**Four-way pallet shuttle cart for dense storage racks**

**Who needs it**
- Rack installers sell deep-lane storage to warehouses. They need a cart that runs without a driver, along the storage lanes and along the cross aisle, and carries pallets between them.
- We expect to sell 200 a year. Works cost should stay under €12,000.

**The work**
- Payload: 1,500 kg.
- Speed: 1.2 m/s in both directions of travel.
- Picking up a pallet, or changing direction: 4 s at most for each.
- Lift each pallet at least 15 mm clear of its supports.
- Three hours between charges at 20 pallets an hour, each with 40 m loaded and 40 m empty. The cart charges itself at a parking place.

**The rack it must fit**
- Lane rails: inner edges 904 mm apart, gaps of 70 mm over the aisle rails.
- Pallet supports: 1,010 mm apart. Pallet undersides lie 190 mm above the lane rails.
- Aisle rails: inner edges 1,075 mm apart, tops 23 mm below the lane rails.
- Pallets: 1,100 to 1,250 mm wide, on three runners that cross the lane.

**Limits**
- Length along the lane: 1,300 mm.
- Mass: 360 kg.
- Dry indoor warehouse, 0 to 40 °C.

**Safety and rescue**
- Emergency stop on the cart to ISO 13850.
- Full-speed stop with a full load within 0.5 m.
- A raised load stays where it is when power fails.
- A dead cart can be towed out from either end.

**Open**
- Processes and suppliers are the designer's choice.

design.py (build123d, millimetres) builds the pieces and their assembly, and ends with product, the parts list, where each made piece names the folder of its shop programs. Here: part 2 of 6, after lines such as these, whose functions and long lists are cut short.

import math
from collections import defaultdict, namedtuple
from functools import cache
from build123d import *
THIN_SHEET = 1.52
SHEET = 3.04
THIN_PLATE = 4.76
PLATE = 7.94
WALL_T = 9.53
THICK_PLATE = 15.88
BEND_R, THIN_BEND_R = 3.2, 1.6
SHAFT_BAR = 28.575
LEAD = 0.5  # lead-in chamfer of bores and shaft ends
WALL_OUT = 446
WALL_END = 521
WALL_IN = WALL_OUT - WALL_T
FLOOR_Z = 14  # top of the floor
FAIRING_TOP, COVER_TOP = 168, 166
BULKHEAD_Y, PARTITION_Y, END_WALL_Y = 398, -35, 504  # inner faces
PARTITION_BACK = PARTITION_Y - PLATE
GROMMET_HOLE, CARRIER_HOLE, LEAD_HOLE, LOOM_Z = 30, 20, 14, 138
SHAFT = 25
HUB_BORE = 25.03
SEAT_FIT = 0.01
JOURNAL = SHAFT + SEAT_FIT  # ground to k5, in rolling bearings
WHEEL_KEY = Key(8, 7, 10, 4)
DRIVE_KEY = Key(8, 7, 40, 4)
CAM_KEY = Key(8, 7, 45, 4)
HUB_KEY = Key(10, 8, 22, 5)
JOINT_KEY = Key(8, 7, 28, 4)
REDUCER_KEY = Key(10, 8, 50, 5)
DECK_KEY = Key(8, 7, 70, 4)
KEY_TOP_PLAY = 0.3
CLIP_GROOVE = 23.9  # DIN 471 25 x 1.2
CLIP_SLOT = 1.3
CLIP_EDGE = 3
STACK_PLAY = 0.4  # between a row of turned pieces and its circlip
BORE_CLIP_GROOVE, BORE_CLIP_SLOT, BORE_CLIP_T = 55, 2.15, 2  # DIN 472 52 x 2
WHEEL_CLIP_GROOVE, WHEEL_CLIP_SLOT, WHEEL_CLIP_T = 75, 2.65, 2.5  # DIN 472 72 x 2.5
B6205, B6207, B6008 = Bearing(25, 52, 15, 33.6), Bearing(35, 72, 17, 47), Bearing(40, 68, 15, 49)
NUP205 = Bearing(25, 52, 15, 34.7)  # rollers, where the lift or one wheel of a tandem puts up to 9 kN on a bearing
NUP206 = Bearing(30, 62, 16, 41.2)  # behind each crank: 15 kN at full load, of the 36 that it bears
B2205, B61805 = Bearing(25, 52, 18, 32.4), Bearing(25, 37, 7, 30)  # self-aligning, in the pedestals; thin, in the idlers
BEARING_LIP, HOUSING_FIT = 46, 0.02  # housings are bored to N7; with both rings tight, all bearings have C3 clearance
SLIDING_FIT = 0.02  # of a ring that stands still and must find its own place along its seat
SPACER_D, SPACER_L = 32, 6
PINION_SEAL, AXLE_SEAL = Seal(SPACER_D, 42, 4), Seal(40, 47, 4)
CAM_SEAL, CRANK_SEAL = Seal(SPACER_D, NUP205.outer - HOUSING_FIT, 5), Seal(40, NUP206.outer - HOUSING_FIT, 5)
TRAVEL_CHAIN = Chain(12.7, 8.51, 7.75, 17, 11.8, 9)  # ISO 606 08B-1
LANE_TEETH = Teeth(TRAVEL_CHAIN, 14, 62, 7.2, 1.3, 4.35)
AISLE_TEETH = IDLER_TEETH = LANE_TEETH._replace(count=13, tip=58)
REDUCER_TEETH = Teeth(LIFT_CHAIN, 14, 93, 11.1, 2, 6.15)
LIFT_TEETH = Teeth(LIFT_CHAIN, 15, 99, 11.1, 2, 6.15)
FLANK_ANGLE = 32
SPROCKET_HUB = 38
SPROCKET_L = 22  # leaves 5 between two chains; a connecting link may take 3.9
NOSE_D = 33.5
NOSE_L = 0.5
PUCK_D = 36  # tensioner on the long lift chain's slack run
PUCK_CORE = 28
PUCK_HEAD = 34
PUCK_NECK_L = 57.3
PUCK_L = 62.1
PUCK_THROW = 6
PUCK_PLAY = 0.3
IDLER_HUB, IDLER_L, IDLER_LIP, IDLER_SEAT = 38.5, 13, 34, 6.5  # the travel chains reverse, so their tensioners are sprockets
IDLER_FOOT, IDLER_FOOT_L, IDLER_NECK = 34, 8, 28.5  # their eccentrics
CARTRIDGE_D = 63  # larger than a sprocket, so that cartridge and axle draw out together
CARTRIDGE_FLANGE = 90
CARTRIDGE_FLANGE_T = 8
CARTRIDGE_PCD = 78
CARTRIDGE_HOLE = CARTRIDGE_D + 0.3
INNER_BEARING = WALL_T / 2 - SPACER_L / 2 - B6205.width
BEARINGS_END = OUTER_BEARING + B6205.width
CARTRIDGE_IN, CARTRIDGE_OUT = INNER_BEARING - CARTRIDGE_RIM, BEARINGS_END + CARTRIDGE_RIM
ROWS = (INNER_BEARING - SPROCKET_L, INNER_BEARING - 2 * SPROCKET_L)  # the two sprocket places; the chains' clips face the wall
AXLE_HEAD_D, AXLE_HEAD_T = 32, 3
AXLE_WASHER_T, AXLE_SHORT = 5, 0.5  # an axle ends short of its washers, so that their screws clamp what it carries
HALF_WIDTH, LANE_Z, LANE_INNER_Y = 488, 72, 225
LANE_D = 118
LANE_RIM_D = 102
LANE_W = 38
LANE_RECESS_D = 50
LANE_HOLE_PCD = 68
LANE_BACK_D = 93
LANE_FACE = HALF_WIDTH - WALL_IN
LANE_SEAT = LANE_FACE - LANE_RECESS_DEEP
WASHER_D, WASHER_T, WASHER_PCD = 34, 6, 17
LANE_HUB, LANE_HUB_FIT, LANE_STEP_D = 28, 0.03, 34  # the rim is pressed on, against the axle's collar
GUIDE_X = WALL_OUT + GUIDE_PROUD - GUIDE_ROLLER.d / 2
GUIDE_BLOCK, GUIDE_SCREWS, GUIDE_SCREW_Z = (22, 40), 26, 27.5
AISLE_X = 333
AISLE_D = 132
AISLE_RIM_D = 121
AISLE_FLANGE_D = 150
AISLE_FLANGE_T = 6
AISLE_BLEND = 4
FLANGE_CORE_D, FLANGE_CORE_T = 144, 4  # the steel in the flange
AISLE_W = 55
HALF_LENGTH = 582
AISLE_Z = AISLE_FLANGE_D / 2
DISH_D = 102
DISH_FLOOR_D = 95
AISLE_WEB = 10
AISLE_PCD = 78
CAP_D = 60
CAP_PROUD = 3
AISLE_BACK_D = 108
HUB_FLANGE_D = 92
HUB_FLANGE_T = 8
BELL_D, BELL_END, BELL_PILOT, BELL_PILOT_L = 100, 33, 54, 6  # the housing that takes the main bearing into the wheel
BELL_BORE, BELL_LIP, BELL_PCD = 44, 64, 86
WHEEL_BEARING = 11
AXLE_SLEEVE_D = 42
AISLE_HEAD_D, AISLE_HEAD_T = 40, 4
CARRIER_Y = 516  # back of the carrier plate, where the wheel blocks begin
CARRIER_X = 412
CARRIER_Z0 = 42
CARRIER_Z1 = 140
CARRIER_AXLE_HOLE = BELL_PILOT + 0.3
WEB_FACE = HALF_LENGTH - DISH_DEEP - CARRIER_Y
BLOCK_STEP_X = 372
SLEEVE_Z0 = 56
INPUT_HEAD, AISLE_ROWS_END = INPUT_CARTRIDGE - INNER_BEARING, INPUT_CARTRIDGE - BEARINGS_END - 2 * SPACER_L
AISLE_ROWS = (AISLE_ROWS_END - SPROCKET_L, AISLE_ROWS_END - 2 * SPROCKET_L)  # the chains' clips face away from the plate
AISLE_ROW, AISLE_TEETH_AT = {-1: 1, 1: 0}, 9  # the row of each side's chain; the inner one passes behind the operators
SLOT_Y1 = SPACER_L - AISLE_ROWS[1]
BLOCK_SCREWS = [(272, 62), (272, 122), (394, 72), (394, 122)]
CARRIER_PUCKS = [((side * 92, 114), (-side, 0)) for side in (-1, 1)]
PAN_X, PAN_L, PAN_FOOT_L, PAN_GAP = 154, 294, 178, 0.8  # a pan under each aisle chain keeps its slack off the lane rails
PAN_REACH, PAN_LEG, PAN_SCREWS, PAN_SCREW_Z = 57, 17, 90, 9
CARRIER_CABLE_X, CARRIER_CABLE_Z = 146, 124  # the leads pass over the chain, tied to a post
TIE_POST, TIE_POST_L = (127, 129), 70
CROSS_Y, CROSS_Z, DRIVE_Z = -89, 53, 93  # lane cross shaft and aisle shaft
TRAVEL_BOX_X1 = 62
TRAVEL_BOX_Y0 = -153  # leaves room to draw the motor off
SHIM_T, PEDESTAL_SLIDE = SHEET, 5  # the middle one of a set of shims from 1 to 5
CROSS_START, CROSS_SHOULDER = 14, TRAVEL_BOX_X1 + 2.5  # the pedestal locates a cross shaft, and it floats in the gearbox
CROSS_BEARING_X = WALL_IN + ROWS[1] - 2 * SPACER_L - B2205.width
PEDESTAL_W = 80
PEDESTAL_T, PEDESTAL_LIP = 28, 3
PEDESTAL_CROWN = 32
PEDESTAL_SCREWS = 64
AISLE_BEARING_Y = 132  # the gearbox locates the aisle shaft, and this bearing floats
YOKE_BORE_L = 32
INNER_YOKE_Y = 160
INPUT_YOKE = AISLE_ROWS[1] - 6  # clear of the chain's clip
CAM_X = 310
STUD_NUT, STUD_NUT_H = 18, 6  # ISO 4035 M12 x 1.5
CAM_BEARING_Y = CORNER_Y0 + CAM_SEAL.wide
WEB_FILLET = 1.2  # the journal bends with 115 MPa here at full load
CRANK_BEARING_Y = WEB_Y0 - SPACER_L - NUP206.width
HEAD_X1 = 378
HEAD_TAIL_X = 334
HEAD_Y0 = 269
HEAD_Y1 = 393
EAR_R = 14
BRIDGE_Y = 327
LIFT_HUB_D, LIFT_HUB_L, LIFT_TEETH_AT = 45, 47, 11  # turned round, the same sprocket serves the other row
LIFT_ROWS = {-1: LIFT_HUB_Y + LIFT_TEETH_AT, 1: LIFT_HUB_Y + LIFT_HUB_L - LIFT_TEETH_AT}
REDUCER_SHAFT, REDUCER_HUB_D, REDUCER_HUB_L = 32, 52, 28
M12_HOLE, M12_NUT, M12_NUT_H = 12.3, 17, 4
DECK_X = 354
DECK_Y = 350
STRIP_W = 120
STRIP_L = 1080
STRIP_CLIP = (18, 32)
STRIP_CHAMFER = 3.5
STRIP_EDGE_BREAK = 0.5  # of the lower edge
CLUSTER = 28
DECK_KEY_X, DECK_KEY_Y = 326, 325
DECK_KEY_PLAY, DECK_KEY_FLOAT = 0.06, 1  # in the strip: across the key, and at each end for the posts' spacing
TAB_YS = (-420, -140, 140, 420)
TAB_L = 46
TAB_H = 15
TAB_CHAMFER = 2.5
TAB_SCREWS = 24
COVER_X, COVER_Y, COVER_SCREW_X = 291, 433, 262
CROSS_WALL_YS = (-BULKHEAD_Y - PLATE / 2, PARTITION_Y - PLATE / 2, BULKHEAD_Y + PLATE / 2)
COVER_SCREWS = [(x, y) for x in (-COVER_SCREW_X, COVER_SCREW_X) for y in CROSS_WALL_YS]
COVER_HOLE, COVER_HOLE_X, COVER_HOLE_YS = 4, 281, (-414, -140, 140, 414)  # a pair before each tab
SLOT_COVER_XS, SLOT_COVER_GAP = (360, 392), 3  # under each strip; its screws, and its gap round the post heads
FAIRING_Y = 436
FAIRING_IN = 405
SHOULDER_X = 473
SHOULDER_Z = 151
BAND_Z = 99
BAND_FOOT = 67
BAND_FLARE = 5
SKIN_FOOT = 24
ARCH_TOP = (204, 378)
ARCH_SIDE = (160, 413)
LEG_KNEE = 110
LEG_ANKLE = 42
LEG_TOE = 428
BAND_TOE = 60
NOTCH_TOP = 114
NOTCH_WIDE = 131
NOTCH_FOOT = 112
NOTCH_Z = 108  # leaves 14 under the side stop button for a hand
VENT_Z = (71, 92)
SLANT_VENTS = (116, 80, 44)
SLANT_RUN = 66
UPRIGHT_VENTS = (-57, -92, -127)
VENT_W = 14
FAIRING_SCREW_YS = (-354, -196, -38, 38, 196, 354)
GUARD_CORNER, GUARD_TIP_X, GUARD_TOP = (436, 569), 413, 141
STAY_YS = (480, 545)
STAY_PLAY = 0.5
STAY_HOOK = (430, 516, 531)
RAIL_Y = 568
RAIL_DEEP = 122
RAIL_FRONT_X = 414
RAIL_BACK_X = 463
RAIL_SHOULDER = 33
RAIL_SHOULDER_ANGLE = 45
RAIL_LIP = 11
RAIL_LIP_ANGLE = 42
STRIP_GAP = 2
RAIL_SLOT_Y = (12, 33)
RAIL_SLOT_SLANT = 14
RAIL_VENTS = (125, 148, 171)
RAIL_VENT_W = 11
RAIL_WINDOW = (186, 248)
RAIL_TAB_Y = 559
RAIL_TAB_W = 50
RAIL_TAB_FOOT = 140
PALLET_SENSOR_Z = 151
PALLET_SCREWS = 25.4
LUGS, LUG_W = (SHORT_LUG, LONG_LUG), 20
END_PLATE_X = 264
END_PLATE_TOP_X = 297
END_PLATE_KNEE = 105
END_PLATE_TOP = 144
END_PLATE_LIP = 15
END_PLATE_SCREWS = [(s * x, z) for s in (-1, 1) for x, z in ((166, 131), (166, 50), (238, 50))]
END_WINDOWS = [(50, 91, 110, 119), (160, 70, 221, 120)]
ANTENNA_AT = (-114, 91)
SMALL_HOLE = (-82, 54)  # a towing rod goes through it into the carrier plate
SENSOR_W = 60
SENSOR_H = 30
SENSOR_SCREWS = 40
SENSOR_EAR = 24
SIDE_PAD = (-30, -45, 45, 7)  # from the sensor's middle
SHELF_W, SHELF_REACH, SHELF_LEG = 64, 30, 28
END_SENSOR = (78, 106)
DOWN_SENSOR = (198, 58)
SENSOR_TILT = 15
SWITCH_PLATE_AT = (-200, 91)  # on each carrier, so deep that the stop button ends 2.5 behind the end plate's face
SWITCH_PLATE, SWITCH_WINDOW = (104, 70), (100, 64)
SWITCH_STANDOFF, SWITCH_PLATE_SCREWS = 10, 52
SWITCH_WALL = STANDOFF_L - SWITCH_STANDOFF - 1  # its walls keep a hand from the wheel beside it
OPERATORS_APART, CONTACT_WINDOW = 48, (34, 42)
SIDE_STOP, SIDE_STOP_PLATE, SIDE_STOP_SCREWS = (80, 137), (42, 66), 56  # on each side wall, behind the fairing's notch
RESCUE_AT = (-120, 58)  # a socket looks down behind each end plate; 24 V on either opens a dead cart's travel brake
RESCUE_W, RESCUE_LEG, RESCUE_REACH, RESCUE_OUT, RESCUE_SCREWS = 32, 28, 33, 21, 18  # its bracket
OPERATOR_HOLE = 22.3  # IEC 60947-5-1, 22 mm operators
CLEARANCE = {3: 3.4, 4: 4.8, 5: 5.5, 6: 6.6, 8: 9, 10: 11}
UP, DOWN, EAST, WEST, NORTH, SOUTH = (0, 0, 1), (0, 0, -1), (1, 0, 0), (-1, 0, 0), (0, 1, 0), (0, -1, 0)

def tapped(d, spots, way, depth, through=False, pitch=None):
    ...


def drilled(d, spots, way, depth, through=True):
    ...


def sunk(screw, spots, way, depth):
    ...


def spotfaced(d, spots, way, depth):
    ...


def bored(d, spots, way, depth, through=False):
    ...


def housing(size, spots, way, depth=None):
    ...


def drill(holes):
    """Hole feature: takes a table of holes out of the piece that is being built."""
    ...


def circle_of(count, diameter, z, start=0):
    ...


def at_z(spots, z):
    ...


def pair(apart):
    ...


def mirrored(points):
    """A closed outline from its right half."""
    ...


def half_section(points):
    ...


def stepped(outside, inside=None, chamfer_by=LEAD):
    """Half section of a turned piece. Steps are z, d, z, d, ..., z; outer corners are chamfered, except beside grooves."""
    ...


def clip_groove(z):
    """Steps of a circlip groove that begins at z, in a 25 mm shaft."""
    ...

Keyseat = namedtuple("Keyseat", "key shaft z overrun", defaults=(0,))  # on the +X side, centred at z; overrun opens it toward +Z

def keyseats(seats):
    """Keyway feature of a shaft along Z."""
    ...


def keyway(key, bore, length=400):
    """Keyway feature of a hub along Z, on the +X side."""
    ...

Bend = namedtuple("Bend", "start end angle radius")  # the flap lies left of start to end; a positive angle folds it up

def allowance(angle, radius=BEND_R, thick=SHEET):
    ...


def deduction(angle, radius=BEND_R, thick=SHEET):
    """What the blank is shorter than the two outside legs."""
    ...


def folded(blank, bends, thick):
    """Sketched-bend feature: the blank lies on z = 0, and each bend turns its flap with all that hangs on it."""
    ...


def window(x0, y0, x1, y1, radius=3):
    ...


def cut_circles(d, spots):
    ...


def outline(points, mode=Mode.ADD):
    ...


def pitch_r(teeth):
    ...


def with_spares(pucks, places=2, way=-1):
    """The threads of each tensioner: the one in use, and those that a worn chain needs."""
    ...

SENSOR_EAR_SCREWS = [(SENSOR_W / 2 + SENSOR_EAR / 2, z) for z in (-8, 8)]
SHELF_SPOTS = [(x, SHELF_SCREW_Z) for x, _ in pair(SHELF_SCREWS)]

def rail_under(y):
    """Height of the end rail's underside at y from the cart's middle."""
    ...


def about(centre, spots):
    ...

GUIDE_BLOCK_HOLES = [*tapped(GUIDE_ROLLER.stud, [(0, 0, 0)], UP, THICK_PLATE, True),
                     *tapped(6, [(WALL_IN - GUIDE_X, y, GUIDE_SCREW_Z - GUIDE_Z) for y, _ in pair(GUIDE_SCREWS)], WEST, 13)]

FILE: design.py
def guide_block_blank():
    with BuildSketch() as blank:
        with Locations((WALL_IN - GUIDE_X, 0)):
            Rectangle(*GUIDE_BLOCK, align=(Align.MAX, Align.CENTER))
    return blank.sketch


def make_guide_block():
    with BuildPart() as block:
        extrude(guide_block_blank(), THICK_PLATE)
        drill(GUIDE_BLOCK_HOLES)
    return block.part


SWITCH_PLATE_SPOTS = [(x, z) for x, _ in pair(OPERATORS_APART) for z, _ in pair(SWITCH_PLATE_SCREWS)]


THIN_TAKE = deduction(90, THIN_BEND_R, THIN_SHEET)
SWITCH_FOLDS = [side / 2 - THIN_TAKE / 2 for side in SWITCH_PLATE]
SWITCH_FLAPS = [side / 2 - THIN_BEND_R - THIN_SHEET - 0.5 for side in SWITCH_PLATE]  # half their lengths
SWITCH_PLATE_BENDS = [*(Bend((-s * SWITCH_FLAPS[0], s * SWITCH_FOLDS[1]), (s * SWITCH_FLAPS[0], s * SWITCH_FOLDS[1]), 90, THIN_BEND_R)
                        for s in (-1, 1)),
                      *(Bend((s * SWITCH_FOLDS[0], s * SWITCH_FLAPS[1]), (s * SWITCH_FOLDS[0], -s * SWITCH_FLAPS[1]), 90, THIN_BEND_R)
                        for s in (-1, 1))]


def operator_holes(spots):
    cut_circles(OPERATOR_HOLE, spots)
    with Locations(*about((0, OPERATOR_HOLE / 2), spots)):
        Rectangle(3.2, 3.6, mode=Mode.SUBTRACT)  # notch for the operator's lug


def switch_plate_blank(front=False):
    """A tray that carries the operators, and is the yellow ground that ISO 13850 asks for. The front one has no key switch."""
    long, wide = (side + 2 * (SWITCH_WALL - THIN_TAKE) for side in SWITCH_PLATE)
    with BuildSketch() as blank:
        Rectangle(long, 2 * SWITCH_FLAPS[1])
        Rectangle(2 * SWITCH_FLAPS[0], wide)
        operator_holes(pair(OPERATORS_APART)[1:] if front else pair(OPERATORS_APART))
        cut_circles(CLEARANCE[4], SWITCH_PLATE_SPOTS)
    return blank.sketch


def make_switch_plate(front=False):
    with BuildPart() as plate:
        add(folded(switch_plate_blank(front), SWITCH_PLATE_BENDS, THIN_SHEET))
    return plate.part


def make_front_switch_plate():
    return make_switch_plate(front=True)


SIDE_STOP_SPOTS = [(0, y) for y, _ in pair(SIDE_STOP_SCREWS)]


def side_stop_plate_blank():
    """x points up on the cart."""
    with BuildSketch() as blank:
        RectangleRounded(*SIDE_STOP_PLATE, 3)
        operator_holes([(0, 0)])
        cut_circles(CLEARANCE[4], SIDE_STOP_SPOTS)
    return blank.sketch


def make_side_stop_plate():
    with BuildPart() as plate:
        extrude(side_stop_plate_blank(), THIN_SHEET)
    return plate.part


RESCUE_FOLD = deduction(90) / 2
RESCUE_BENDS = [Bend((RESCUE_W / 2, RESCUE_FOLD), (-RESCUE_W / 2, RESCUE_FOLD), 90, BEND_R)]
RESCUE_SPOTS = about((0, RESCUE_LEG - 8), pair(RESCUE_SCREWS))


def socket_bracket_blank():
    """y = 0 is the underside of the shelf that holds the rescue socket."""
    with BuildSketch() as blank:
        outline(mirrored([(RESCUE_W / 2, deduction(90) - RESCUE_REACH), (RESCUE_W / 2, RESCUE_LEG)]))
        cut_circles(M12_HOLE, [(0, deduction(90) - RESCUE_OUT)])
        cut_circles(CLEARANCE[4], RESCUE_SPOTS)
    return blank.sketch


def make_socket_bracket():
    with BuildPart() as bracket:
        add(folded(socket_bracket_blank(), RESCUE_BENDS, SHEET))
    return bracket.part


# ================================================================ skin
SHOULDER_ANGLE = round(math.degrees(math.atan2(FAIRING_TOP - SHOULDER_Z, HALF_WIDTH - SHOULDER_X)))
FAIRING_FOLD_1 = SHOULDER_X - FAIRING_IN - deduction(SHOULDER_ANGLE) / 2
SHOULDER_W = (HALF_WIDTH - SHOULDER_X) / math.cos(math.radians(SHOULDER_ANGLE))
FAIRING_FOLD_2 = FAIRING_FOLD_1 + SHOULDER_W - (deduction(SHOULDER_ANGLE) + deduction(90 - SHOULDER_ANGLE)) / 2


def down_fairing(z):
    """Where a height on the fairing's face lies in its blank."""
    return FAIRING_FOLD_2 - deduction(90 - SHOULDER_ANGLE) / 2 + SHOULDER_Z - z


FAIRING_BENDS = [Bend((-FAIRING_Y, FAIRING_FOLD_1), (FAIRING_Y, FAIRING_FOLD_1), -SHOULDER_ANGLE, BEND_R),
                 Bend((-FAIRING_Y, FAIRING_FOLD_2), (FAIRING_Y, FAIRING_FOLD_2), SHOULDER_ANGLE - 90, BEND_R),
                 Bend((-ARCH_SIDE[0], down_fairing(BAND_Z)), (ARCH_SIDE[0], down_fairing(BAND_Z)), BAND_FLARE, BEND_R)]
FAIRING_HOLES = sunk(4, [(y, WALL_IN + WALL_T / 2 - FAIRING_IN, SHEET) for y in FAIRING_SCREW_YS], DOWN, SHEET)


def fairing_blank():
    """x is the cart's y on the near side; y runs from the inner edge over the shoulder and down the face."""
    zone_1, zone_2 = allowance(SHOULDER_ANGLE) / 2 + 0.2, allowance(90 - SHOULDER_ANGLE) / 2 + 0.2
    arch, knee, band = FAIRING_FOLD_2 - zone_2 - SHEET / 2, FAIRING_FOLD_2 + zone_2, down_fairing(BAND_Z)
    half = [(FAIRING_Y, 0), (FAIRING_Y, down_fairing(SKIN_FOOT)), (LEG_TOE, down_fairing(SKIN_FOOT)),
            (ARCH_SIDE[1], down_fairing(LEG_ANKLE)), (ARCH_SIDE[1], down_fairing(LEG_KNEE)),
            (ARCH_TOP[1], knee), (ARCH_TOP[1], arch), (ARCH_TOP[0], arch), (ARCH_TOP[0], knee), (ARCH_SIDE[0], band - 1),
            (ARCH_SIDE[0], band + 1)]
    with BuildSketch() as blank:
        outline([*half, (BAND_TOE, down_fairing(BAND_FOOT)), (-ARCH_SIDE[0], down_fairing(BAND_FOOT)),
                 *((-x, y) for x, y in reversed(half))])
        bridge = FAIRING_FOLD_1 + zone_1 + SHEET  # a strip of the shoulder runs on above the notch
        outline(mirrored([(NOTCH_TOP + 2, bridge), (NOTCH_WIDE, FAIRING_FOLD_2 - zone_2), (NOTCH_WIDE, knee),
                          (NOTCH_FOOT, down_fairing(NOTCH_Z))]), Mode.SUBTRACT)
        low, high = (down_fairing(z) for z in VENT_Z)
        for x in SLANT_VENTS:
            outline([(x - VENT_W / 2, high), (x + VENT_W / 2, high), (x + VENT_W / 2 - SLANT_RUN, low), (x - VENT_W / 2 - SLANT_RUN, low)],
                    Mode.SUBTRACT)
        for x in UPRIGHT_VENTS:
            window(x - VENT_W / 2, low, x + VENT_W / 2, high, 2)
    return blank.sketch


def make_fairing():
    with BuildPart() as fairing:
        add(folded(fairing_blank(), FAIRING_BENDS, SHEET))
        drill(FAIRING_HOLES)
    return fairing.part


GUARD_ROOT = (HALF_WIDTH, FAIRING_Y + 1.1)
GUARD_ANGLE = round(math.degrees(math.atan2(GUARD_CORNER[1] - GUARD_ROOT[1], GUARD_ROOT[0] - GUARD_CORNER[0])), 1)
GUARD_FOLD = math.dist(GUARD_ROOT, GUARD_CORNER) - deduction(GUARD_ANGLE) / 2
GUARD_H = GUARD_TOP - SKIN_FOOT
GUARD_BENDS = [Bend((-GUARD_H / 2, GUARD_FOLD), (GUARD_H / 2, GUARD_FOLD), -GUARD_ANGLE, BEND_R)]


def corner_guard_blank():
    with BuildSketch() as blank:
        Rectangle(GUARD_H, GUARD_FOLD + GUARD_CORNER[0] - GUARD_TIP_X - deduction(GUARD_ANGLE) / 2, align=(Align.CENTER, Align.MIN))
    return blank.sketch


def make_corner_guard():
    with BuildPart() as guard:
        add(folded(corner_guard_blank(), GUARD_BENDS, SHEET))
    return guard.part


def inside_guard(y):
    run = Vector(GUARD_CORNER) - Vector(GUARD_ROOT)
    return GUARD_ROOT[0] + (run.X * (y - GUARD_ROOT[1]) - SHEET * run.length) / run.Y, y


def guard_stay_blank():
    """Its fork slides down over the end of the side wall, which then takes a knock on the guard."""
    hook_x, hook_tip, hook_root = STAY_HOOK
    inner, outer, end = WALL_IN - STAY_PLAY, WALL_OUT + STAY_PLAY, WALL_END + STAY_PLAY
    with BuildSketch() as blank:
        outline([*map(inside_guard, STAY_YS), (hook_x, hook_root), (hook_x, hook_tip), (inner, hook_tip), (inner, end), (outer, end),
                 (outer, STAY_YS[0])])
    return blank.sketch


def make_guard_stay():
    with BuildPart() as stay:
        extrude(guard_stay_blank(), SHEET)
    return stay.part


RAIL_RUN = Vector(RAIL_BACK_X - RAIL_FRONT_X, RAIL_DEEP).normalized()
RAIL_OUT = Vector(RAIL_RUN.Y, -RAIL_RUN.X)
POCKET_X = (DECK_X - STRIP_W / 2 - STRIP_GAP, DECK_X + STRIP_W / 2 + STRIP_GAP)
RAIL_LIP_END = RAIL_BACK_X - 9


def on_shoulder(along, out):
    return tuple(Vector(RAIL_FRONT_X, 0) + RAIL_RUN * along + RAIL_OUT * out)[:2]


SHOULDER_L = math.hypot(RAIL_BACK_X - RAIL_FRONT_X, RAIL_DEEP) + 6
RAIL_BENDS = [Bend((-RAIL_LIP_END, RAIL_DEEP), (RAIL_LIP_END, RAIL_DEEP), -RAIL_LIP_ANGLE, BEND_R),
              Bend(on_shoulder(SHOULDER_L + 1, 0), on_shoulder(-1, 0), -RAIL_SHOULDER_ANGLE, BEND_R),
              Bend(*((-x, y) for x, y in (on_shoulder(-1, 0), on_shoulder(SHOULDER_L + 1, 0))), -RAIL_SHOULDER_ANGLE, BEND_R)]


def end_rail_blank():
    """y runs back from the front edge; the two pockets take the ends of the deck strips."""
    zone, lip, tip = allowance(RAIL_SHOULDER_ANGLE) / 2 + 0.3, RAIL_DEEP + RAIL_LIP, RAIL_Y - STRIP_L / 2 - STRIP_GAP
    relief = RAIL_DEEP - allowance(RAIL_LIP_ANGLE) / 2 - SHEET / 2
    with BuildSketch() as blank:
        outline(mirrored([(on_shoulder(1, -zone)[0] - 1, 0), on_shoulder(1, -zone), on_shoulder(1, zone), on_shoulder(8, RAIL_SHOULDER),
                          on_shoulder(SHOULDER_L + 9, RAIL_SHOULDER), on_shoulder(SHOULDER_L, zone),
                          on_shoulder(SHOULDER_L, -zone), (RAIL_LIP_END + 4, relief), (RAIL_LIP_END, relief), (RAIL_LIP_END, lip),
                          (POCKET_X[1], lip), (POCKET_X[1], tip + STRIP_CLIP[1]),
                          (POCKET_X[1] - STRIP_CLIP[0], tip), (POCKET_X[0] + STRIP_CLIP[0], tip), (POCKET_X[0], tip + STRIP_CLIP[1]),
                          (POCKET_X[0], lip)]))
        front, back = RAIL_SLOT_Y
        for side in (-1, 1):
            for x0, x1 in [*((x - RAIL_VENT_W / 2, x + RAIL_VENT_W / 2) for x in RAIL_VENTS), RAIL_WINDOW]:
                outline([(side * x, y) for x, y in ((x0, front), (x1, front), (x1 + RAIL_SLOT_SLANT, back), (x0 + RAIL_SLOT_SLANT, back))],
                        Mode.SUBTRACT)
    return blank.sketch


def make_end_rail():
    with BuildPart() as rail:
        add(folded(end_rail_blank(), RAIL_BENDS, SHEET))
    return rail.part


def rail_tab_blank():
    with BuildSketch() as blank:
        outline(mirrored([(RAIL_TAB_W / 2, RAIL_TAB_FOOT), (RAIL_TAB_W / 2, round(rail_under(RAIL_TAB_Y), 2))]))
        cut_circles(CLEARANCE[3], about((0, PALLET_SENSOR_Z), pair(PALLET_SCREWS)))
    return blank.sketch


def make_rail_tab():
    with BuildPart() as tab:
        extrude(rail_tab_blank(), SHEET)
    return tab.part


def rail_lug_holes(lug):
    return tapped(5, [(0, lug.screw_z, PLATE)], DOWN, PLATE, True)


def rail_lug_blank(lug):
    with BuildSketch() as blank:
        outline(mirrored([(LUG_W / 2, lug.foot), (LUG_W / 2, round(rail_under(END_WALL_Y), 2))]))
    return blank.sketch


def make_rail_lug(lug):
    with BuildPart() as plate:
        extrude(rail_lug_blank(lug), PLATE)
        drill(rail_lug_holes(lug))
    return plate.part


END_PLATE_FOLDS = (SKIN_FOOT + BEND_R + SHEET - allowance(90) / 2, END_PLATE_TOP - BEND_R - SHEET + allowance(90) / 2)
END_PLATE_BENDS = [Bend((-END_PLATE_TOP_X, END_PLATE_FOLDS[1]), (END_PLATE_TOP_X, END_PLATE_FOLDS[1]), -90, BEND_R),
                   Bend((END_PLATE_X, END_PLATE_FOLDS[0]), (-END_PLATE_X, END_PLATE_FOLDS[0]), -90, BEND_R)]
END_PLATE_HOLES = sunk(4, at_z(END_PLATE_SCREWS, SHEET), DOWN, SHEET)


def end_plate_blank():
    lip = END_PLATE_LIP - deduction(90) / 2
    with BuildSketch() as blank:
        outline(mirrored([(END_PLATE_X, END_PLATE_FOLDS[0] - lip), (END_PLATE_X, END_PLATE_KNEE),
                          (END_PLATE_TOP_X, END_PLATE_TOP - BEND_R - SHEET - 0.2), (END_PLATE_TOP_X, END_PLATE_FOLDS[1] + lip)]))
        for corners in END_WINDOWS:
            window(*corners, 1.5)
        cut_circles(8, [SMALL_HOLE])
        cut_circles(M12_HOLE, [ANTENNA_AT])
        with Locations(SWITCH_PLATE_AT):  # a hand reaches the stop button through it, and at the rear the key
            RectangleRounded(*SWITCH_WINDOW, 8, mode=Mode.SUBTRACT)
    return blank.sketch


def make_end_plate():
    with BuildPart() as plate:
        add(folded(end_plate_blank(), END_PLATE_BENDS, SHEET))
        drill(END_PLATE_HOLES)
    return plate.part


COVER_HOLES = sunk(4, at_z(COVER_SCREWS, SHEET), DOWN, SHEET)


def centre_cover_blank():
    with BuildSketch() as blank:
        RectangleRounded(2 * COVER_X, 2 * COVER_Y, 2)
        cut_circles(COVER_HOLE, [(x, y + v) for x, _ in pair(2 * COVER_HOLE_X) for y in COVER_HOLE_YS for v, _ in pair(TAB_SCREWS)])
    return blank.sketch


def make_centre_cover():
    with BuildPart() as cover:
        extrude(centre_cover_blank(), SHEET)
        drill(COVER_HOLES)
    return cover.part


SLOT_COVER_SCREWS = [(x, y) for x in SLOT_COVER_XS for y in CROSS_WALL_YS]


def slot_cover_blank():
    """Shuts the slot under a strip, but for the two post heads; it is turned over for the left side."""
    gap, nut = SLOT_COVER_GAP, HEAD_Y0 - STUD_NUT_H - 5
    with BuildSketch() as blank:
        outline([(COVER_X + 1, -COVER_Y), (FAIRING_IN - 1, -COVER_Y), (FAIRING_IN - 1, COVER_Y), (COVER_X + 1, COVER_Y)])
        for end in (-1, 1):
            outline([(x, end * y) for x, y in ((COVER_X, nut), (CAM_X + EAR_R, nut), (HEAD_X1 + gap, BRIDGE_Y - gap),
                                               (HEAD_X1 + gap, HEAD_Y1 + gap), (HEAD_TAIL_X - gap, HEAD_Y1 + gap), (COVER_X, BRIDGE_Y))],
                    Mode.SUBTRACT)
        cut_circles(CLEARANCE[4], SLOT_COVER_SCREWS)
    return blank.sketch


def make_slot_cover():
    with BuildPart() as cover:
        extrude(slot_cover_blank(), SHEET)
    return cover.part


CLUSTER_SPOTS = [(x, y) for x, _ in pair(CLUSTER) for y, _ in pair(CLUSTER)]
STRIP_SCREWS = [p for y, _ in pair(2 * DECK_Y) for p in about((0, y), CLUSTER_SPOTS)]
STRIP_SEAT, STRIP_PILOT = 7.5, 16.5
STRIP_OUTLINE = mirrored([(STRIP_W / 2 - STRIP_CLIP[0], -STRIP_L / 2), (STRIP_W / 2, STRIP_CLIP[1] - STRIP_L / 2),
                          (STRIP_W / 2, STRIP_L / 2 - STRIP_CLIP[1]), (STRIP_W / 2 - STRIP_CLIP[0], STRIP_L / 2)])
STRIP_TOP_HOLES = [*spotfaced(11, at_z(STRIP_SCREWS, THICK_PLATE), DOWN, STRIP_SEAT),
                   *drilled(CLEARANCE[6], at_z(STRIP_SCREWS, THICK_PLATE), DOWN, THICK_PLATE)]
STRIP_EDGE_HOLES = tapped(4, [(THIN_PLATE - STRIP_W / 2, y + v, TAB_H / 2) for y in TAB_YS for v, _ in pair(TAB_SCREWS)], EAST, 9)
STRIP_PILOTS = [(0, -DECK_Y), (0, DECK_Y)]
STRIP_KEYWAY_DEEP = DECK_KEY.height - DECK_KEY.depth + KEY_TOP_PLAY


def strip_keyways(lead=0):
    """lead is how much wider they are all round at the mouth."""
    with BuildSketch() as slots:
        with Locations(*((DECK_KEY_X - DECK_X, y) for y, _ in pair(2 * DECK_KEY_Y))):
            SlotOverall(DECK_KEY.length + 2 * (DECK_KEY_FLOAT + lead), DECK_KEY.width + DECK_KEY_PLAY + 2 * lead, rotation=90)
    return slots.sketch


def deck_strip_blank():
    with BuildSketch() as blank:
        outline(STRIP_OUTLINE)
        cut_circles(STRIP_PILOT, STRIP_PILOTS)
        with Locations(*((-STRIP_W / 2, y) for y in TAB_YS)):
            Rectangle(2 * THIN_PLATE, TAB_L + 4, mode=Mode.SUBTRACT)
    return blank.sketch

def make_deck_strip():
    with BuildPart() as strip:
        with BuildSketch():
            outline(STRIP_OUTLINE)
        extrude(amount=THICK_PLATE)
        chamfer(strip.edges().group_by(Axis.Z)[-1], STRIP_CHAMFER)
        chamfer(strip.edges().group_by(Axis.Z)[0], STRIP_EDGE_BREAK)
        extrude(deck_strip_blank(), THICK_PLATE, mode=Mode.INTERSECT)
        extrude(strip_keyways(), STRIP_KEYWAY_DEEP, mode=Mode.SUBTRACT)
        extrude(strip_keyways(LEAD), LEAD, taper=45, mode=Mode.SUBTRACT)
        drill(STRIP_TOP_HOLES + STRIP_EDGE_HOLES)
    return strip.part


DECK_TAB_HOLES = sunk(4, at_z(pair(TAB_SCREWS), THIN_PLATE), DOWN, THIN_PLATE)


def deck_tab_blank():
    with BuildSketch() as blank:
        Rectangle(TAB_L, TAB_H)
    return blank.sketch


def make_deck_tab():
    with BuildPart() as tab:
        extrude(deck_tab_blank(), THIN_PLATE)
        chamfer(tab.edges().group_by(Axis.Z)[-1].sort_by(Axis.Y)[-1], TAB_CHAMFER)
        drill(DECK_TAB_HOLES)
    return tab.part


SENSOR_PLATE_HOLES = [*sunk(4, at_z(pair(SENSOR_SCREWS), 0), UP, THIN_PLATE),
                      *drilled(CLEARANCE[5], at_z(SENSOR_EAR_SCREWS, 0), UP, THIN_PLATE)]


def sensor_plate_blank():
    with BuildSketch() as blank:
        with Locations((SENSOR_EAR / 2, 0)):
            RectangleRounded(SENSOR_W + SENSOR_EAR, SENSOR_H + 2, 3)
    return blank.sketch


def make_sensor_plate():
    with BuildPart() as plate:
        extrude(sensor_plate_blank(), THIN_PLATE)
        drill(SENSOR_PLATE_HOLES)
    return plate.part


SIDE_PAD_HOLES = [*sunk(4, at_z(pair(SENSOR_SCREWS), 0), UP, THIN_PLATE), *drilled(CLEARANCE[5], at_z(SHELF_SPOTS, 0), UP, THIN_PLATE)]


def sensor_pad_blank():
    x0, z0, x1, z1 = SIDE_PAD
    with BuildSketch() as blank:
        with Locations(((x0 + x1) / 2, (z0 + z1) / 2)):
            RectangleRounded(x1 - x0, z1 - z0, 2)
    return blank.sketch


def make_sensor_pad():
    with BuildPart() as pad:
        extrude(sensor_pad_blank(), THIN_PLATE)
        drill(SIDE_PAD_HOLES)
    return pad.part


SHELF_TOP = -SENSOR_H / 2
SHELF_FOLD = SHELF_TOP - deduction(90) / 2
SHELF_BENDS = [Bend((-SHELF_W / 2, SHELF_FOLD), (SHELF_W / 2, SHELF_FOLD), 90, BEND_R)]


def sensor_shelf_blank():
    with BuildSketch() as blank:
        outline(mirrored([(SHELF_W / 2, SHELF_TOP - SHELF_LEG), (SHELF_W / 2, SHELF_FOLD + SHELF_REACH - deduction(90) / 2)]))
        cut_circles(CLEARANCE[5], SHELF_SPOTS)
    return blank.sketch


def make_sensor_shelf():
    with BuildPart() as shelf:
        add(folded(sensor_shelf_blank(), SHELF_BENDS, SHEET))
    return shelf.part


TILT_FOLD = 14
TILT_REACH = 22
TILT_W = 54
TILT_SCREWS = 30
TILT_BENDS = [Bend((-TILT_W / 2, TILT_FOLD), (TILT_W / 2, TILT_FOLD), SENSOR_TILT, BEND_R)]


def tilt_bracket_blank():
    with BuildSketch() as blank:
        outline(mirrored([(TILT_W / 2, -9), (TILT_W / 2, TILT_FOLD + TILT_REACH + SENSOR_H / 2)]))
        cut_circles(CLEARANCE[5], pair(TILT_SCREWS))
        cut_circles(CLEARANCE[4], about((0, TILT_FOLD + TILT_REACH), pair(SENSOR_SCREWS)))
    return blank.sketch


def make_tilt_bracket():
    with BuildPart() as bracket:
        add(folded(tilt_bracket_blank(), TILT_BENDS, SHEET))
    return bracket.part


# ================================================================ wheels and axles: turned pieces lie along Z, keyways on +X
def turned(section, holes=(), seats=(), hub=None):
    with BuildPart() as piece:
        revolve(half_section(section), Axis.Z)
        keyseats(seats)
        if hub:
            keyway(*hub)
        if holes:
            drill(holes)
    return piece.part


CARTRIDGE_SEAT, CARTRIDGE_FACE = B6205.outer - HOUSING_FIT, WALL_T + CARTRIDGE_FLANGE_T
CARTRIDGE = stepped((CARTRIDGE_IN, CARTRIDGE_D, WALL_T, CARTRIDGE_FLANGE, CARTRIDGE_FACE, CARTRIDGE_D, CARTRIDGE_OUT),
                    (CARTRIDGE_IN, CARTRIDGE_SEAT, INNER_BEARING - BORE_CLIP_SLOT, BORE_CLIP_GROOVE, INNER_BEARING, CARTRIDGE_SEAT,
                     BEARINGS_END, AXLE_SEAL.outer, CARTRIDGE_OUT))
CARTRIDGE_SPOTS = circle_of(4, CARTRIDGE_PCD, CARTRIDGE_FACE, 45)
CARTRIDGE_HOLES = drilled(CLEARANCE[6], CARTRIDGE_SPOTS, DOWN, CARTRIDGE_FLANGE_T)


def make_bearing_cartridge():
    return turned(CARTRIDGE, CARTRIDGE_HOLES)


SPACER = stepped((0, SPACER_D, SPACER_L), (0, SHAFT + 0.1, SPACER_L))
BEARING_TUBE_D, BEARING_TUBE_L = 34, CRANK_BEARING_Y - CAM_BEARING_Y - NUP205.width
BEARING_TUBE = stepped((0, BEARING_TUBE_D, BEARING_TUBE_L), (0, NUP206.bore + 0.1, BEARING_TUBE_L), chamfer_by=0.3)
SEAL_SLEEVE_BORE, SEAL_SLEEVE_RELIEF = NUP206.bore + 0.1, WEB_FILLET + 0.3
SEAL_SLEEVE = [*stepped((0, CRANK_SEAL.shaft, SPACER_L))[:4], (SEAL_SLEEVE_BORE / 2 + SEAL_SLEEVE_RELIEF, SPACER_L),
               (SEAL_SLEEVE_BORE / 2, SPACER_L - SEAL_SLEEVE_RELIEF), (SEAL_SLEEVE_BORE / 2, LEAD), (SEAL_SLEEVE_BORE / 2 + LEAD, 0)]


def make_spacer_ring():
    return turned(SPACER)


def make_bearing_tube():
    return turned(BEARING_TUBE)


def make_seal_sleeve():  # bridges the fillet of the eccentric shaft
    return turned(SEAL_SLEEVE)


AXLE_WASHER = stepped((0, AXLE_HEAD_D, AXLE_WASHER_T))
AXLE_WASHER_HOLES = sunk(8, [(0, 0, AXLE_WASHER_T)], DOWN, AXLE_WASHER_T)


def make_axle_washer():  # clamps the sprockets and bearings on the inner end of an axle
    return turned(AXLE_WASHER, AXLE_WASHER_HOLES)


def axle_thread(z):
    return tapped(8, [(0, 0, z)], UP, 17)


LANE_BACK = LANE_FACE - LANE_W
LANE_WEB = BEARINGS_END + SPACER_L
LANE_AXLE_START, LANE_AXLE_END, LANE_HUB_SEAT = ROWS[1] + AXLE_SHORT, LANE_SEAT - AXLE_SHORT, LANE_HUB + LANE_HUB_FIT
# Three M6 screws press the rim on the collar with 27 kN, which holds it square to 200 N m; a tyre that scrubs alone tilts it with 130.
LANE_AXLE = stepped((LANE_AXLE_START, JOURNAL, BEARINGS_END, LANE_STEP_D, CARTRIDGE_OUT - AXLE_SEAL.wide, AXLE_SEAL.shaft, LANE_WEB,
                     LANE_HUB_SEAT, LANE_AXLE_END))
LANE_AXLE_SEATS = [Keyseat(DRIVE_KEY, SHAFT, ROWS[0]), Keyseat(WHEEL_KEY, LANE_HUB, (LANE_WEB + LANE_SEAT) / 2, WHEEL_KEY.length)]
WASHER_SPOTS = circle_of(3, WASHER_PCD, 0, 60)
LANE_AXLE_HOLES = [*tapped(6, [(x, y, LANE_AXLE_END) for x, y, _ in WASHER_SPOTS], DOWN, 11.5), *axle_thread(LANE_AXLE_START)]


def make_lane_axle():
    return turned(LANE_AXLE, LANE_AXLE_HOLES, LANE_AXLE_SEATS)


LANE_RIM = stepped((LANE_BACK, LANE_RIM_D, LANE_FACE), (LANE_BACK, LANE_BACK_D, LANE_WEB, LANE_HUB, LANE_SEAT, LANE_RECESS_D, LANE_FACE))
LANE_RIM_HOLES = tapped(8, circle_of(4, LANE_HOLE_PCD, LANE_FACE), DOWN, LANE_FACE - LANE_WEB, True)  # for the puller


def make_lane_rim():
    return turned(LANE_RIM, LANE_RIM_HOLES, hub=(WHEEL_KEY, LANE_HUB))


TYRE_EDGE = 2


def make_lane_tyre():
    with BuildPart() as tyre:
        with Locations((0, 0, LANE_FACE - LANE_W / 2)):
            Cylinder(LANE_D / 2, LANE_W - 2 * LEAD)
        chamfer(tyre.edges().filter_by(GeomType.CIRCLE), TYRE_EDGE)
        Cylinder(LANE_RIM_D / 2, 4 * LANE_FACE, mode=Mode.SUBTRACT)
    return tyre.part


END_WASHER = stepped((0, WASHER_D, WASHER_T))
END_WASHER_HOLES = sunk(6, [(x, y, WASHER_T) for x, y, _ in WASHER_SPOTS], DOWN, WASHER_T)


def make_end_washer():
    return turned(END_WASHER, END_WASHER_HOLES)


AISLE_FACE = HALF_LENGTH - CARRIER_Y
AISLE_BACK, HUB_SEAT, CAP_FACE = AISLE_FACE - AISLE_W, WEB_FACE - AISLE_WEB, WEB_FACE + CAP_PROUD
FLANGE_CORE = [(FLANGE_CORE_D / 2, AISLE_BACK + LEAD), (FLANGE_CORE_D / 2, AISLE_BACK + FLANGE_CORE_T),
               (AISLE_RIM_D / 2 + AISLE_BLEND, AISLE_BACK + FLANGE_CORE_T), (AISLE_RIM_D / 2, AISLE_BACK + FLANGE_CORE_T + AISLE_BLEND),
               (AISLE_RIM_D / 2, AISLE_FACE - LEAD)]
AISLE_RIM = [(FLANGE_CORE_D / 2 - LEAD, AISLE_BACK), *FLANGE_CORE,
             (AISLE_RIM_D / 2 - LEAD, AISLE_FACE), (DISH_D / 2 + 6, AISLE_FACE), (DISH_D / 2 + 5, AISLE_FACE - 1),
             (DISH_D / 2, AISLE_FACE - 1), (DISH_FLOOR_D / 2 + 1, WEB_FACE + 1), (DISH_FLOOR_D / 2, WEB_FACE), (CAP_D / 2 + 1, WEB_FACE),
             (CAP_D / 2, WEB_FACE - 1), (CAP_D / 2, HUB_SEAT + LEAD), (CAP_D / 2 + LEAD, HUB_SEAT),
             (AISLE_BACK_D / 2, HUB_SEAT), (AISLE_BACK_D / 2, AISLE_BACK + LEAD), (AISLE_BACK_D / 2 + LEAD, AISLE_BACK)]
AISLE_RIM_HOLES = sunk(6, circle_of(4, AISLE_PCD, WEB_FACE), DOWN, AISLE_WEB)


def make_aisle_rim():
    return turned(AISLE_RIM, AISLE_RIM_HOLES)


def make_aisle_tyre():
    back, front, tread, flange = AISLE_BACK + LEAD, AISLE_FACE - LEAD, AISLE_D / 2, AISLE_FLANGE_D / 2
    root = back + AISLE_FLANGE_T
    with BuildPart() as tyre:
        with BuildSketch(Plane.XZ) as section:
            outline([(flange, back), (flange, root - 1), (flange - 1, root), (tread, root), (tread, front - TYRE_EDGE),
                     (tread - TYRE_EDGE, front), *FLANGE_CORE[::-1]])
            fillet(section.vertices().sort_by_distance((tread, root, 0))[0], AISLE_BLEND)
        revolve(axis=Axis.Z)
    return tyre.part


WHEEL_BEARING_END, BELL_SEAT = WHEEL_BEARING + B6207.width, B6207.outer - HOUSING_FIT
BELL = stepped((-BELL_PILOT_L, BELL_PILOT - 0.03, PLATE, BELL_D, BELL_END),
               (-BELL_PILOT_L, BELL_BORE, WHEEL_BEARING - 0.5, BELL_LIP, WHEEL_BEARING, BELL_SEAT, WHEEL_BEARING_END, WHEEL_CLIP_GROOVE,
                WHEEL_BEARING_END + WHEEL_CLIP_SLOT, BELL_SEAT, BELL_END))
BELL_SPOTS = [(x, y) for x, y, _ in circle_of(6, BELL_PCD, 0, 30) if abs(x) > 1]
BELL_HOLES = tapped(6, at_z(BELL_SPOTS, PLATE), UP, 14)


def make_wheel_bearing_housing():
    return turned(BELL, BELL_HOLES)


AXLE_SLEEVE = stepped((AISLE_ROWS_END, AXLE_SLEEVE_D, WHEEL_BEARING), (AISLE_ROWS_END, SHAFT + 0.1, WHEEL_BEARING))


def make_axle_sleeve():
    return turned(AXLE_SLEEVE, hub=(DRIVE_KEY, SHAFT))


AISLE_HEAD_Z = CAP_FACE + 1 - AISLE_HEAD_T
AISLE_SEAT = B6207.bore + SEAT_FIT
AISLE_HUB_BORE = AISLE_SEAT - 0.04  # both ground; the hub is keyed, and shut in between the axle's head and the bearing
AISLE_SHOULDER = WHEEL_BEARING + 0.5  # 57 MPa of bending at full load, 25 mm from the keyway
AISLE_HUB_HOLES = tapped(6, circle_of(4, AISLE_PCD, HUB_SEAT), DOWN, HUB_FLANGE_T, True)


def aisle_hub_section(stock=0):
    """stock is what is left in the bore for grinding."""
    return stepped((WHEEL_BEARING_END, B6207.ring - 1, HUB_SEAT - HUB_FLANGE_T, HUB_FLANGE_D, HUB_SEAT, CAP_D - 0.06, CAP_FACE),
                   (WHEEL_BEARING_END, AISLE_HUB_BORE - stock, AISLE_HEAD_Z, AISLE_HEAD_D + 0.5, CAP_FACE))


def make_aisle_hub():
    return turned(aisle_hub_section(), AISLE_HUB_HOLES, hub=(HUB_KEY, B6207.bore))


# The 6207 alone locates the axle. The rear bearing slides in the wheel block, and so takes up the carrier plate's thickness and coat.
REAR_BEARING = -SLOT_Y1 - B6205.width
AISLE_AXLE_END = REAR_BEARING + AXLE_SHORT
AISLE_ROWS_SEAT = Keyseat(DRIVE_KEY, SHAFT, AISLE_ROWS[0])
AISLE_AXLE_SEATS = [AISLE_ROWS_SEAT, Keyseat(HUB_KEY, B6207.bore, (WHEEL_BEARING_END + AISLE_HEAD_Z) / 2)]
AISLE_AXLE_HOLES = axle_thread(AISLE_AXLE_END)


def aisle_axle_section(stock=0):
    """stock is what is left on the seats for grinding."""
    return stepped((AISLE_AXLE_END, JOURNAL + stock, AISLE_SHOULDER, AISLE_SEAT + stock, AISLE_HEAD_Z, AISLE_HEAD_D,
                    AISLE_HEAD_Z + AISLE_HEAD_T))


def make_aisle_axle():
    return turned(aisle_axle_section(), AISLE_AXLE_HOLES, AISLE_AXLE_SEATS)


INPUT_CLIP = AISLE_ROWS[1] - STACK_PLAY - CLIP_SLOT
INPUT_SHAFT = stepped((INPUT_YOKE - YOKE_BORE_L + 1, JOURNAL, *clip_groove(INPUT_CLIP), INPUT_HEAD, AXLE_HEAD_D, INPUT_HEAD + AXLE_HEAD_T))
INPUT_SHAFT_SEATS = [AISLE_ROWS_SEAT, Keyseat(JOINT_KEY, SHAFT, INPUT_YOKE - YOKE_BORE_L / 2 + 1)]


def make_input_shaft():
    return turned(INPUT_SHAFT, seats=INPUT_SHAFT_SEATS)


CROSS_ROWS = WALL_IN + ROWS[0]
CROSS_CLIP = CROSS_ROWS + SPROCKET_L + STACK_PLAY
CROSS_SHAFT = stepped((CROSS_START, SHAFT, CROSS_SHOULDER, SHAFT_BAR, CROSS_BEARING_X, JOURNAL, *clip_groove(CROSS_CLIP),
                       CROSS_CLIP + CLIP_SLOT + CLIP_EDGE))
CROSS_SHAFT_SEATS = [Keyseat(DRIVE_KEY, SHAFT, (CROSS_START + TRAVEL_BOX_X1) / 2), Keyseat(DRIVE_KEY, SHAFT, CROSS_ROWS)]


def make_cross_shaft():
    return turned(CROSS_SHAFT, seats=CROSS_SHAFT_SEATS)


AISLE_SHAFT_END = INNER_YOKE_Y + YOKE_BORE_L - 1
AISLE_CLIP = TRAVEL_BOX_Y0 - STACK_PLAY - CLIP_SLOT
AISLE_SHAFT = stepped((-AISLE_SHAFT_END, JOURNAL, *clip_groove(AISLE_CLIP), PARTITION_BACK, SHAFT_BAR, AISLE_BEARING_Y, JOURNAL,
                       AISLE_SHAFT_END))
AISLE_SHAFT_SEATS = [Keyseat(DRIVE_KEY, SHAFT, PARTITION_BACK - 25),
                     *(Keyseat(JOINT_KEY, SHAFT, end * (INNER_YOKE_Y + YOKE_BORE_L / 2 - 1)) for end in (-1, 1))]


def make_aisle_shaft():
    return turned(AISLE_SHAFT, seats=AISLE_SHAFT_SEATS)


def rim_section(teeth, z):
    """The toothed rim of a sprocket, from z on."""
    root = pitch_r(teeth) - teeth.chain.pitch / 5
    return [(root, z), (teeth.tip / 2, z + teeth.taper), (teeth.tip / 2, z + teeth.wide - teeth.taper), (root, z + teeth.wide)]


def hub_sprocket(teeth, hub, bore, length, middle):
    """Half section of a sprocket with its hub on both sides of the teeth."""
    z, plain = middle - teeth.wide / 2, stepped((0, hub, length), (0, bore + HUB_BORE - SHAFT, length))
    return [*plain[:2], (hub / 2, z), *rim_section(teeth, z), (hub / 2, z + teeth.wide), *plain[2:]]


SPROCKET_HUB_END = [(SPROCKET_HUB / 2, SPROCKET_L - NOSE_L - LEAD), (SPROCKET_HUB / 2 - LEAD, SPROCKET_L - NOSE_L),
                    (NOSE_D / 2 + NOSE_L, SPROCKET_L - NOSE_L), (NOSE_D / 2, SPROCKET_L),
                    (HUB_BORE / 2 + LEAD, SPROCKET_L), (HUB_BORE / 2, SPROCKET_L - LEAD), (HUB_BORE / 2, LEAD), (HUB_BORE / 2 + LEAD, 0)]
SPROCKET = [*rim_section(LANE_TEETH, 0), (SPROCKET_HUB / 2, LANE_TEETH.wide), *SPROCKET_HUB_END]
AISLE_SPROCKET = hub_sprocket(AISLE_TEETH, SPROCKET_HUB, SHAFT, SPROCKET_L, AISLE_TEETH_AT)
IDLER = [*rim_section(IDLER_TEETH, 0), (IDLER_HUB / 2, IDLER_TEETH.wide),
         *stepped((0, IDLER_TEETH.tip, IDLER_TEETH.wide, IDLER_HUB, IDLER_L),
                  (0, B61805.outer - HOUSING_FIT, IDLER_SEAT, IDLER_LIP, IDLER_L))[5:]]
SPROCKET_BLANK = [(SPROCKET_HUB / 2 - LEAD, 0), (SPROCKET_HUB / 2, LEAD), *SPROCKET_HUB_END]
REDUCER_TEETH_AT = (LIFT_ROWS[1] - LIFT_ROWS[-1]) / 2
LIFT_SPROCKET = hub_sprocket(LIFT_TEETH, LIFT_HUB_D, SHAFT, LIFT_HUB_L, LIFT_TEETH_AT)
REDUCER_SPROCKET = hub_sprocket(REDUCER_TEETH, REDUCER_HUB_D, REDUCER_SHAFT, REDUCER_HUB_L, REDUCER_TEETH_AT)


def tooth_gap(teeth):
    """The room between two teeth, on +X: the roller's seat and two straight flanks."""
    lean, flank = math.radians(FLANK_ANGLE), teeth.chain.pitch / 2
    x, y = pitch_r(teeth) - teeth.seat * math.sin(lean), teeth.seat * math.cos(lean)
    tip = (x + flank * math.cos(lean), y + flank * math.sin(lean))
    with BuildSketch() as gap:
        with BuildLine():
            ThreePointArc((x, y), (pitch_r(teeth) - teeth.seat, 0), (x, -y))
            Polyline((x, -y), (tip[0], -tip[1]), tip, (x, y))
        make_face()
    return gap.sketch


def sprocket(section, teeth, hub=None):
    with BuildPart() as wheel:
        revolve(half_section(section), Axis.Z)
        with BuildSketch():
            with PolarLocations(0, teeth.count):
                add(tooth_gap(teeth))
        extrude(amount=max(z for _, z in section), mode=Mode.SUBTRACT)
        if hub:
            keyway(*hub)
    return wheel.part


def make_sprocket():
    return sprocket(SPROCKET, LANE_TEETH, (DRIVE_KEY, SHAFT))


def make_aisle_sprocket():
    return sprocket(AISLE_SPROCKET, AISLE_TEETH, (DRIVE_KEY, SHAFT))


def make_idler_sprocket():
    return sprocket(IDLER, IDLER_TEETH)


def make_lift_sprocket():
    return sprocket(LIFT_SPROCKET, LIFT_TEETH, (CAM_KEY, SHAFT))


def make_reducer_sprocket():
    return sprocket(REDUCER_SPROCKET, REDUCER_TEETH, (REDUCER_KEY, REDUCER_SHAFT))


def make_sprocket_spacer():  # fills the row that carries no chain
    return turned(SPROCKET_BLANK, hub=(DRIVE_KEY, SHAFT))


PUCK = stepped((0, PUCK_CORE, PUCK_NECK_L, PUCK_HEAD, PUCK_L))
PUCK_SLEEVE = stepped((PUCK_PLAY, PUCK_D, PUCK_NECK_L - PUCK_PLAY), (PUCK_PLAY, PUCK_CORE + PUCK_PLAY, PUCK_NECK_L - PUCK_PLAY))


def puck_holes(length):
    return [*drilled(CLEARANCE[8], [(-PUCK_THROW, 0, length)], DOWN, length),
            *drilled(5, [(8, 0, length)], DOWN, 8, False)]  # for the pin key that sets it


def make_tensioner_eccentric():
    return turned(PUCK, puck_holes(PUCK_L))


def make_tensioner_sleeve():  # turns under the chain, shut in by the eccentric's head
    return turned(PUCK_SLEEVE)


Eccentric = namedtuple("Eccentric", "name reach length bolt")  # reach: from the plate that carries it to the chain's middle
LANE_ECCENTRICS = [Eccentric(f"{size} lane eccentric", -row - LANE_TEETH.wide / 2, bolt - 9, bolt)
                   for size, row, bolt in zip(("Short", "Long"), ROWS, (50, 70))]
AISLE_ECCENTRICS = [Eccentric(f"{size} aisle eccentric", -row - AISLE_TEETH_AT, bolt - 7.5, bolt)
                    for size, row, bolt in zip(("Short", "Long"), AISLE_ROWS, (40, 60))]


def idler_shoulder(eccentric):
    return eccentric.reach + IDLER_TEETH.wide / 2 - IDLER_SEAT


def eccentric_section(eccentric):
    shoulder, seat = idler_shoulder(eccentric), B61805.bore - SLIDING_FIT
    clip = shoulder + B61805.width
    return stepped((0, IDLER_FOOT, IDLER_FOOT_L, IDLER_NECK, shoulder, seat, clip, CLIP_GROOVE, clip + CLIP_SLOT, seat, eccentric.length))


def make_idler_eccentric(eccentric):
    return turned(eccentric_section(eccentric), puck_holes(eccentric.length))


CROSS_HEIGHT, AISLE_HEIGHT = (z - FLOOR_Z - SHIM_T for z in (CROSS_Z, DRIVE_Z))
PEDESTAL_CLIP = PEDESTAL_LIP + B2205.width


def pedestal_feet(height):
    return tapped(8, [(x, -height, PEDESTAL_T / 2) for x, _ in pair(PEDESTAL_SCREWS)], NORTH, 17)


CROSS_PEDESTAL_HOLES = [*housing(B2205, [(0, 0, PEDESTAL_T)], DOWN, PEDESTAL_T - PEDESTAL_LIP), *pedestal_feet(CROSS_HEIGHT)]
AISLE_PEDESTAL_HOLES = [*bored(B2205.outer + SLIDING_FIT, [(0, 0, PEDESTAL_T)], DOWN, PEDESTAL_T, True), *pedestal_feet(AISLE_HEIGHT)]


def pedestal(height, holes):
    with BuildPart() as block:
        with BuildSketch():
            outline(mirrored([(PEDESTAL_W / 2, -height), (PEDESTAL_W / 2, PEDESTAL_CROWN - 18), (PEDESTAL_W / 2 - 18, PEDESTAL_CROWN)]))
            Circle(BEARING_LIP / 2, mode=Mode.SUBTRACT)
        extrude(amount=PEDESTAL_T)
        drill(holes)
    return block.part


def make_cross_pedestal():
    with BuildPart() as block:
        add(pedestal(CROSS_HEIGHT, CROSS_PEDESTAL_HOLES))
        rod(BORE_CLIP_GROOVE, PEDESTAL_CLIP, PEDESTAL_CLIP + BORE_CLIP_SLOT, Mode.SUBTRACT)
    return block.part


def make_aisle_pedestal():
    return pedestal(AISLE_HEIGHT, AISLE_PEDESTAL_HOLES)


def pedestal_shim_blank():
    with BuildSketch() as blank:
        Rectangle(PEDESTAL_W, PEDESTAL_T)
        cut_circles(CLEARANCE[8], pair(PEDESTAL_SCREWS))
    return blank.sketch


def make_pedestal_shim():
    with BuildPart() as shim:
        extrude(pedestal_shim_blank(), SHIM_T)
    return shim.part


# ================================================================ carriers
DOWN_SENSOR_SCREWS = about(DOWN_SENSOR, pair(TILT_SCREWS))
TIE_POSTS = about((0, TIE_POST[1]), pair(2 * TIE_POST[0]))
PAN_SLOPE = math.atan2(DRIVE_Z - AISLE_Z, AISLE_X)
PAN_Z = DRIVE_Z - PAN_X * math.tan(PAN_SLOPE) - (pitch_r(AISLE_TEETH) + TRAVEL_CHAIN.high / 2 + PAN_GAP) / math.cos(PAN_SLOPE)
PANS = {side: Pos(side * PAN_X, PAN_Z) * Rot(0, 0, -side * math.degrees(PAN_SLOPE)) for side in (-1, 1)}  # on the plate, seen from outside
PAN_SPOTS = about((0, PAN_SCREW_Z), pair(PAN_SCREWS))
CARRIER_THREADS = [*END_PLATE_SCREWS, *TIE_POSTS, *about(SWITCH_PLATE_AT, SWITCH_PLATE_SPOTS), *about(RESCUE_AT, RESCUE_SPOTS),
                   *(tuple((at * Pos(p)).position)[:2] for at in PANS.values() for p in PAN_SPOTS)]
CARRIER_PLATE_HOLES = [*sunk(8, [(side * x, z, PLATE) for side in (-1, 1) for x, z in BLOCK_SCREWS], DOWN, PLATE),
                       *sunk(6, [(*p, 0) for x, _ in pair(2 * AISLE_X) for p in about((x, AISLE_Z), BELL_SPOTS)], UP, PLATE),
                       *tapped(6, [(x, DRIVE_Z + z, PLATE) for x, z, _ in CARTRIDGE_SPOTS] + [(*SMALL_HOLE, PLATE)], DOWN, PLATE, True),
                       *tapped(8, at_z(with_spares(CARRIER_PUCKS), PLATE), DOWN, PLATE, True),
                       *tapped(5, at_z(about(END_SENSOR, SENSOR_EAR_SCREWS) + DOWN_SENSOR_SCREWS, PLATE), DOWN, PLATE, True),
                       *tapped(4, at_z(CARRIER_THREADS, PLATE), DOWN, PLATE, True)]


def carrier_plate_blank():
    with BuildSketch() as blank:
        outline(mirrored([(BLOCK_STEP_X, CARRIER_Z0), (BLOCK_STEP_X + 12, SLEEVE_Z0), (CARRIER_X, SLEEVE_Z0), (CARRIER_X, CARRIER_Z1)]))
        cut_circles(CARRIER_AXLE_HOLE, about((0, AISLE_Z), pair(2 * AISLE_X)))
        cut_circles(CARTRIDGE_HOLE, [(0, DRIVE_Z)])
        cut_circles(CARRIER_HOLE, about((0, CARRIER_CABLE_Z), pair(2 * CARRIER_CABLE_X)))
        with Locations(*about(SWITCH_PLATE_AT, pair(OPERATORS_APART))):
            RectangleRounded(*CONTACT_WINDOW, 3, mode=Mode.SUBTRACT)
    return blank.sketch


def make_carrier_plate():
    with BuildPart() as plate:
        extrude(carrier_plate_blank(), PLATE)
        drill(CARRIER_PLATE_HOLES)
    return plate.part


PAN_FOLD = THIN_TAKE / 2 - THIN_SHEET
PAN_BENDS = [Bend((PAN_FOOT_L / 2, PAN_FOLD), (-PAN_FOOT_L / 2, PAN_FOLD), 90, THIN_BEND_R)]
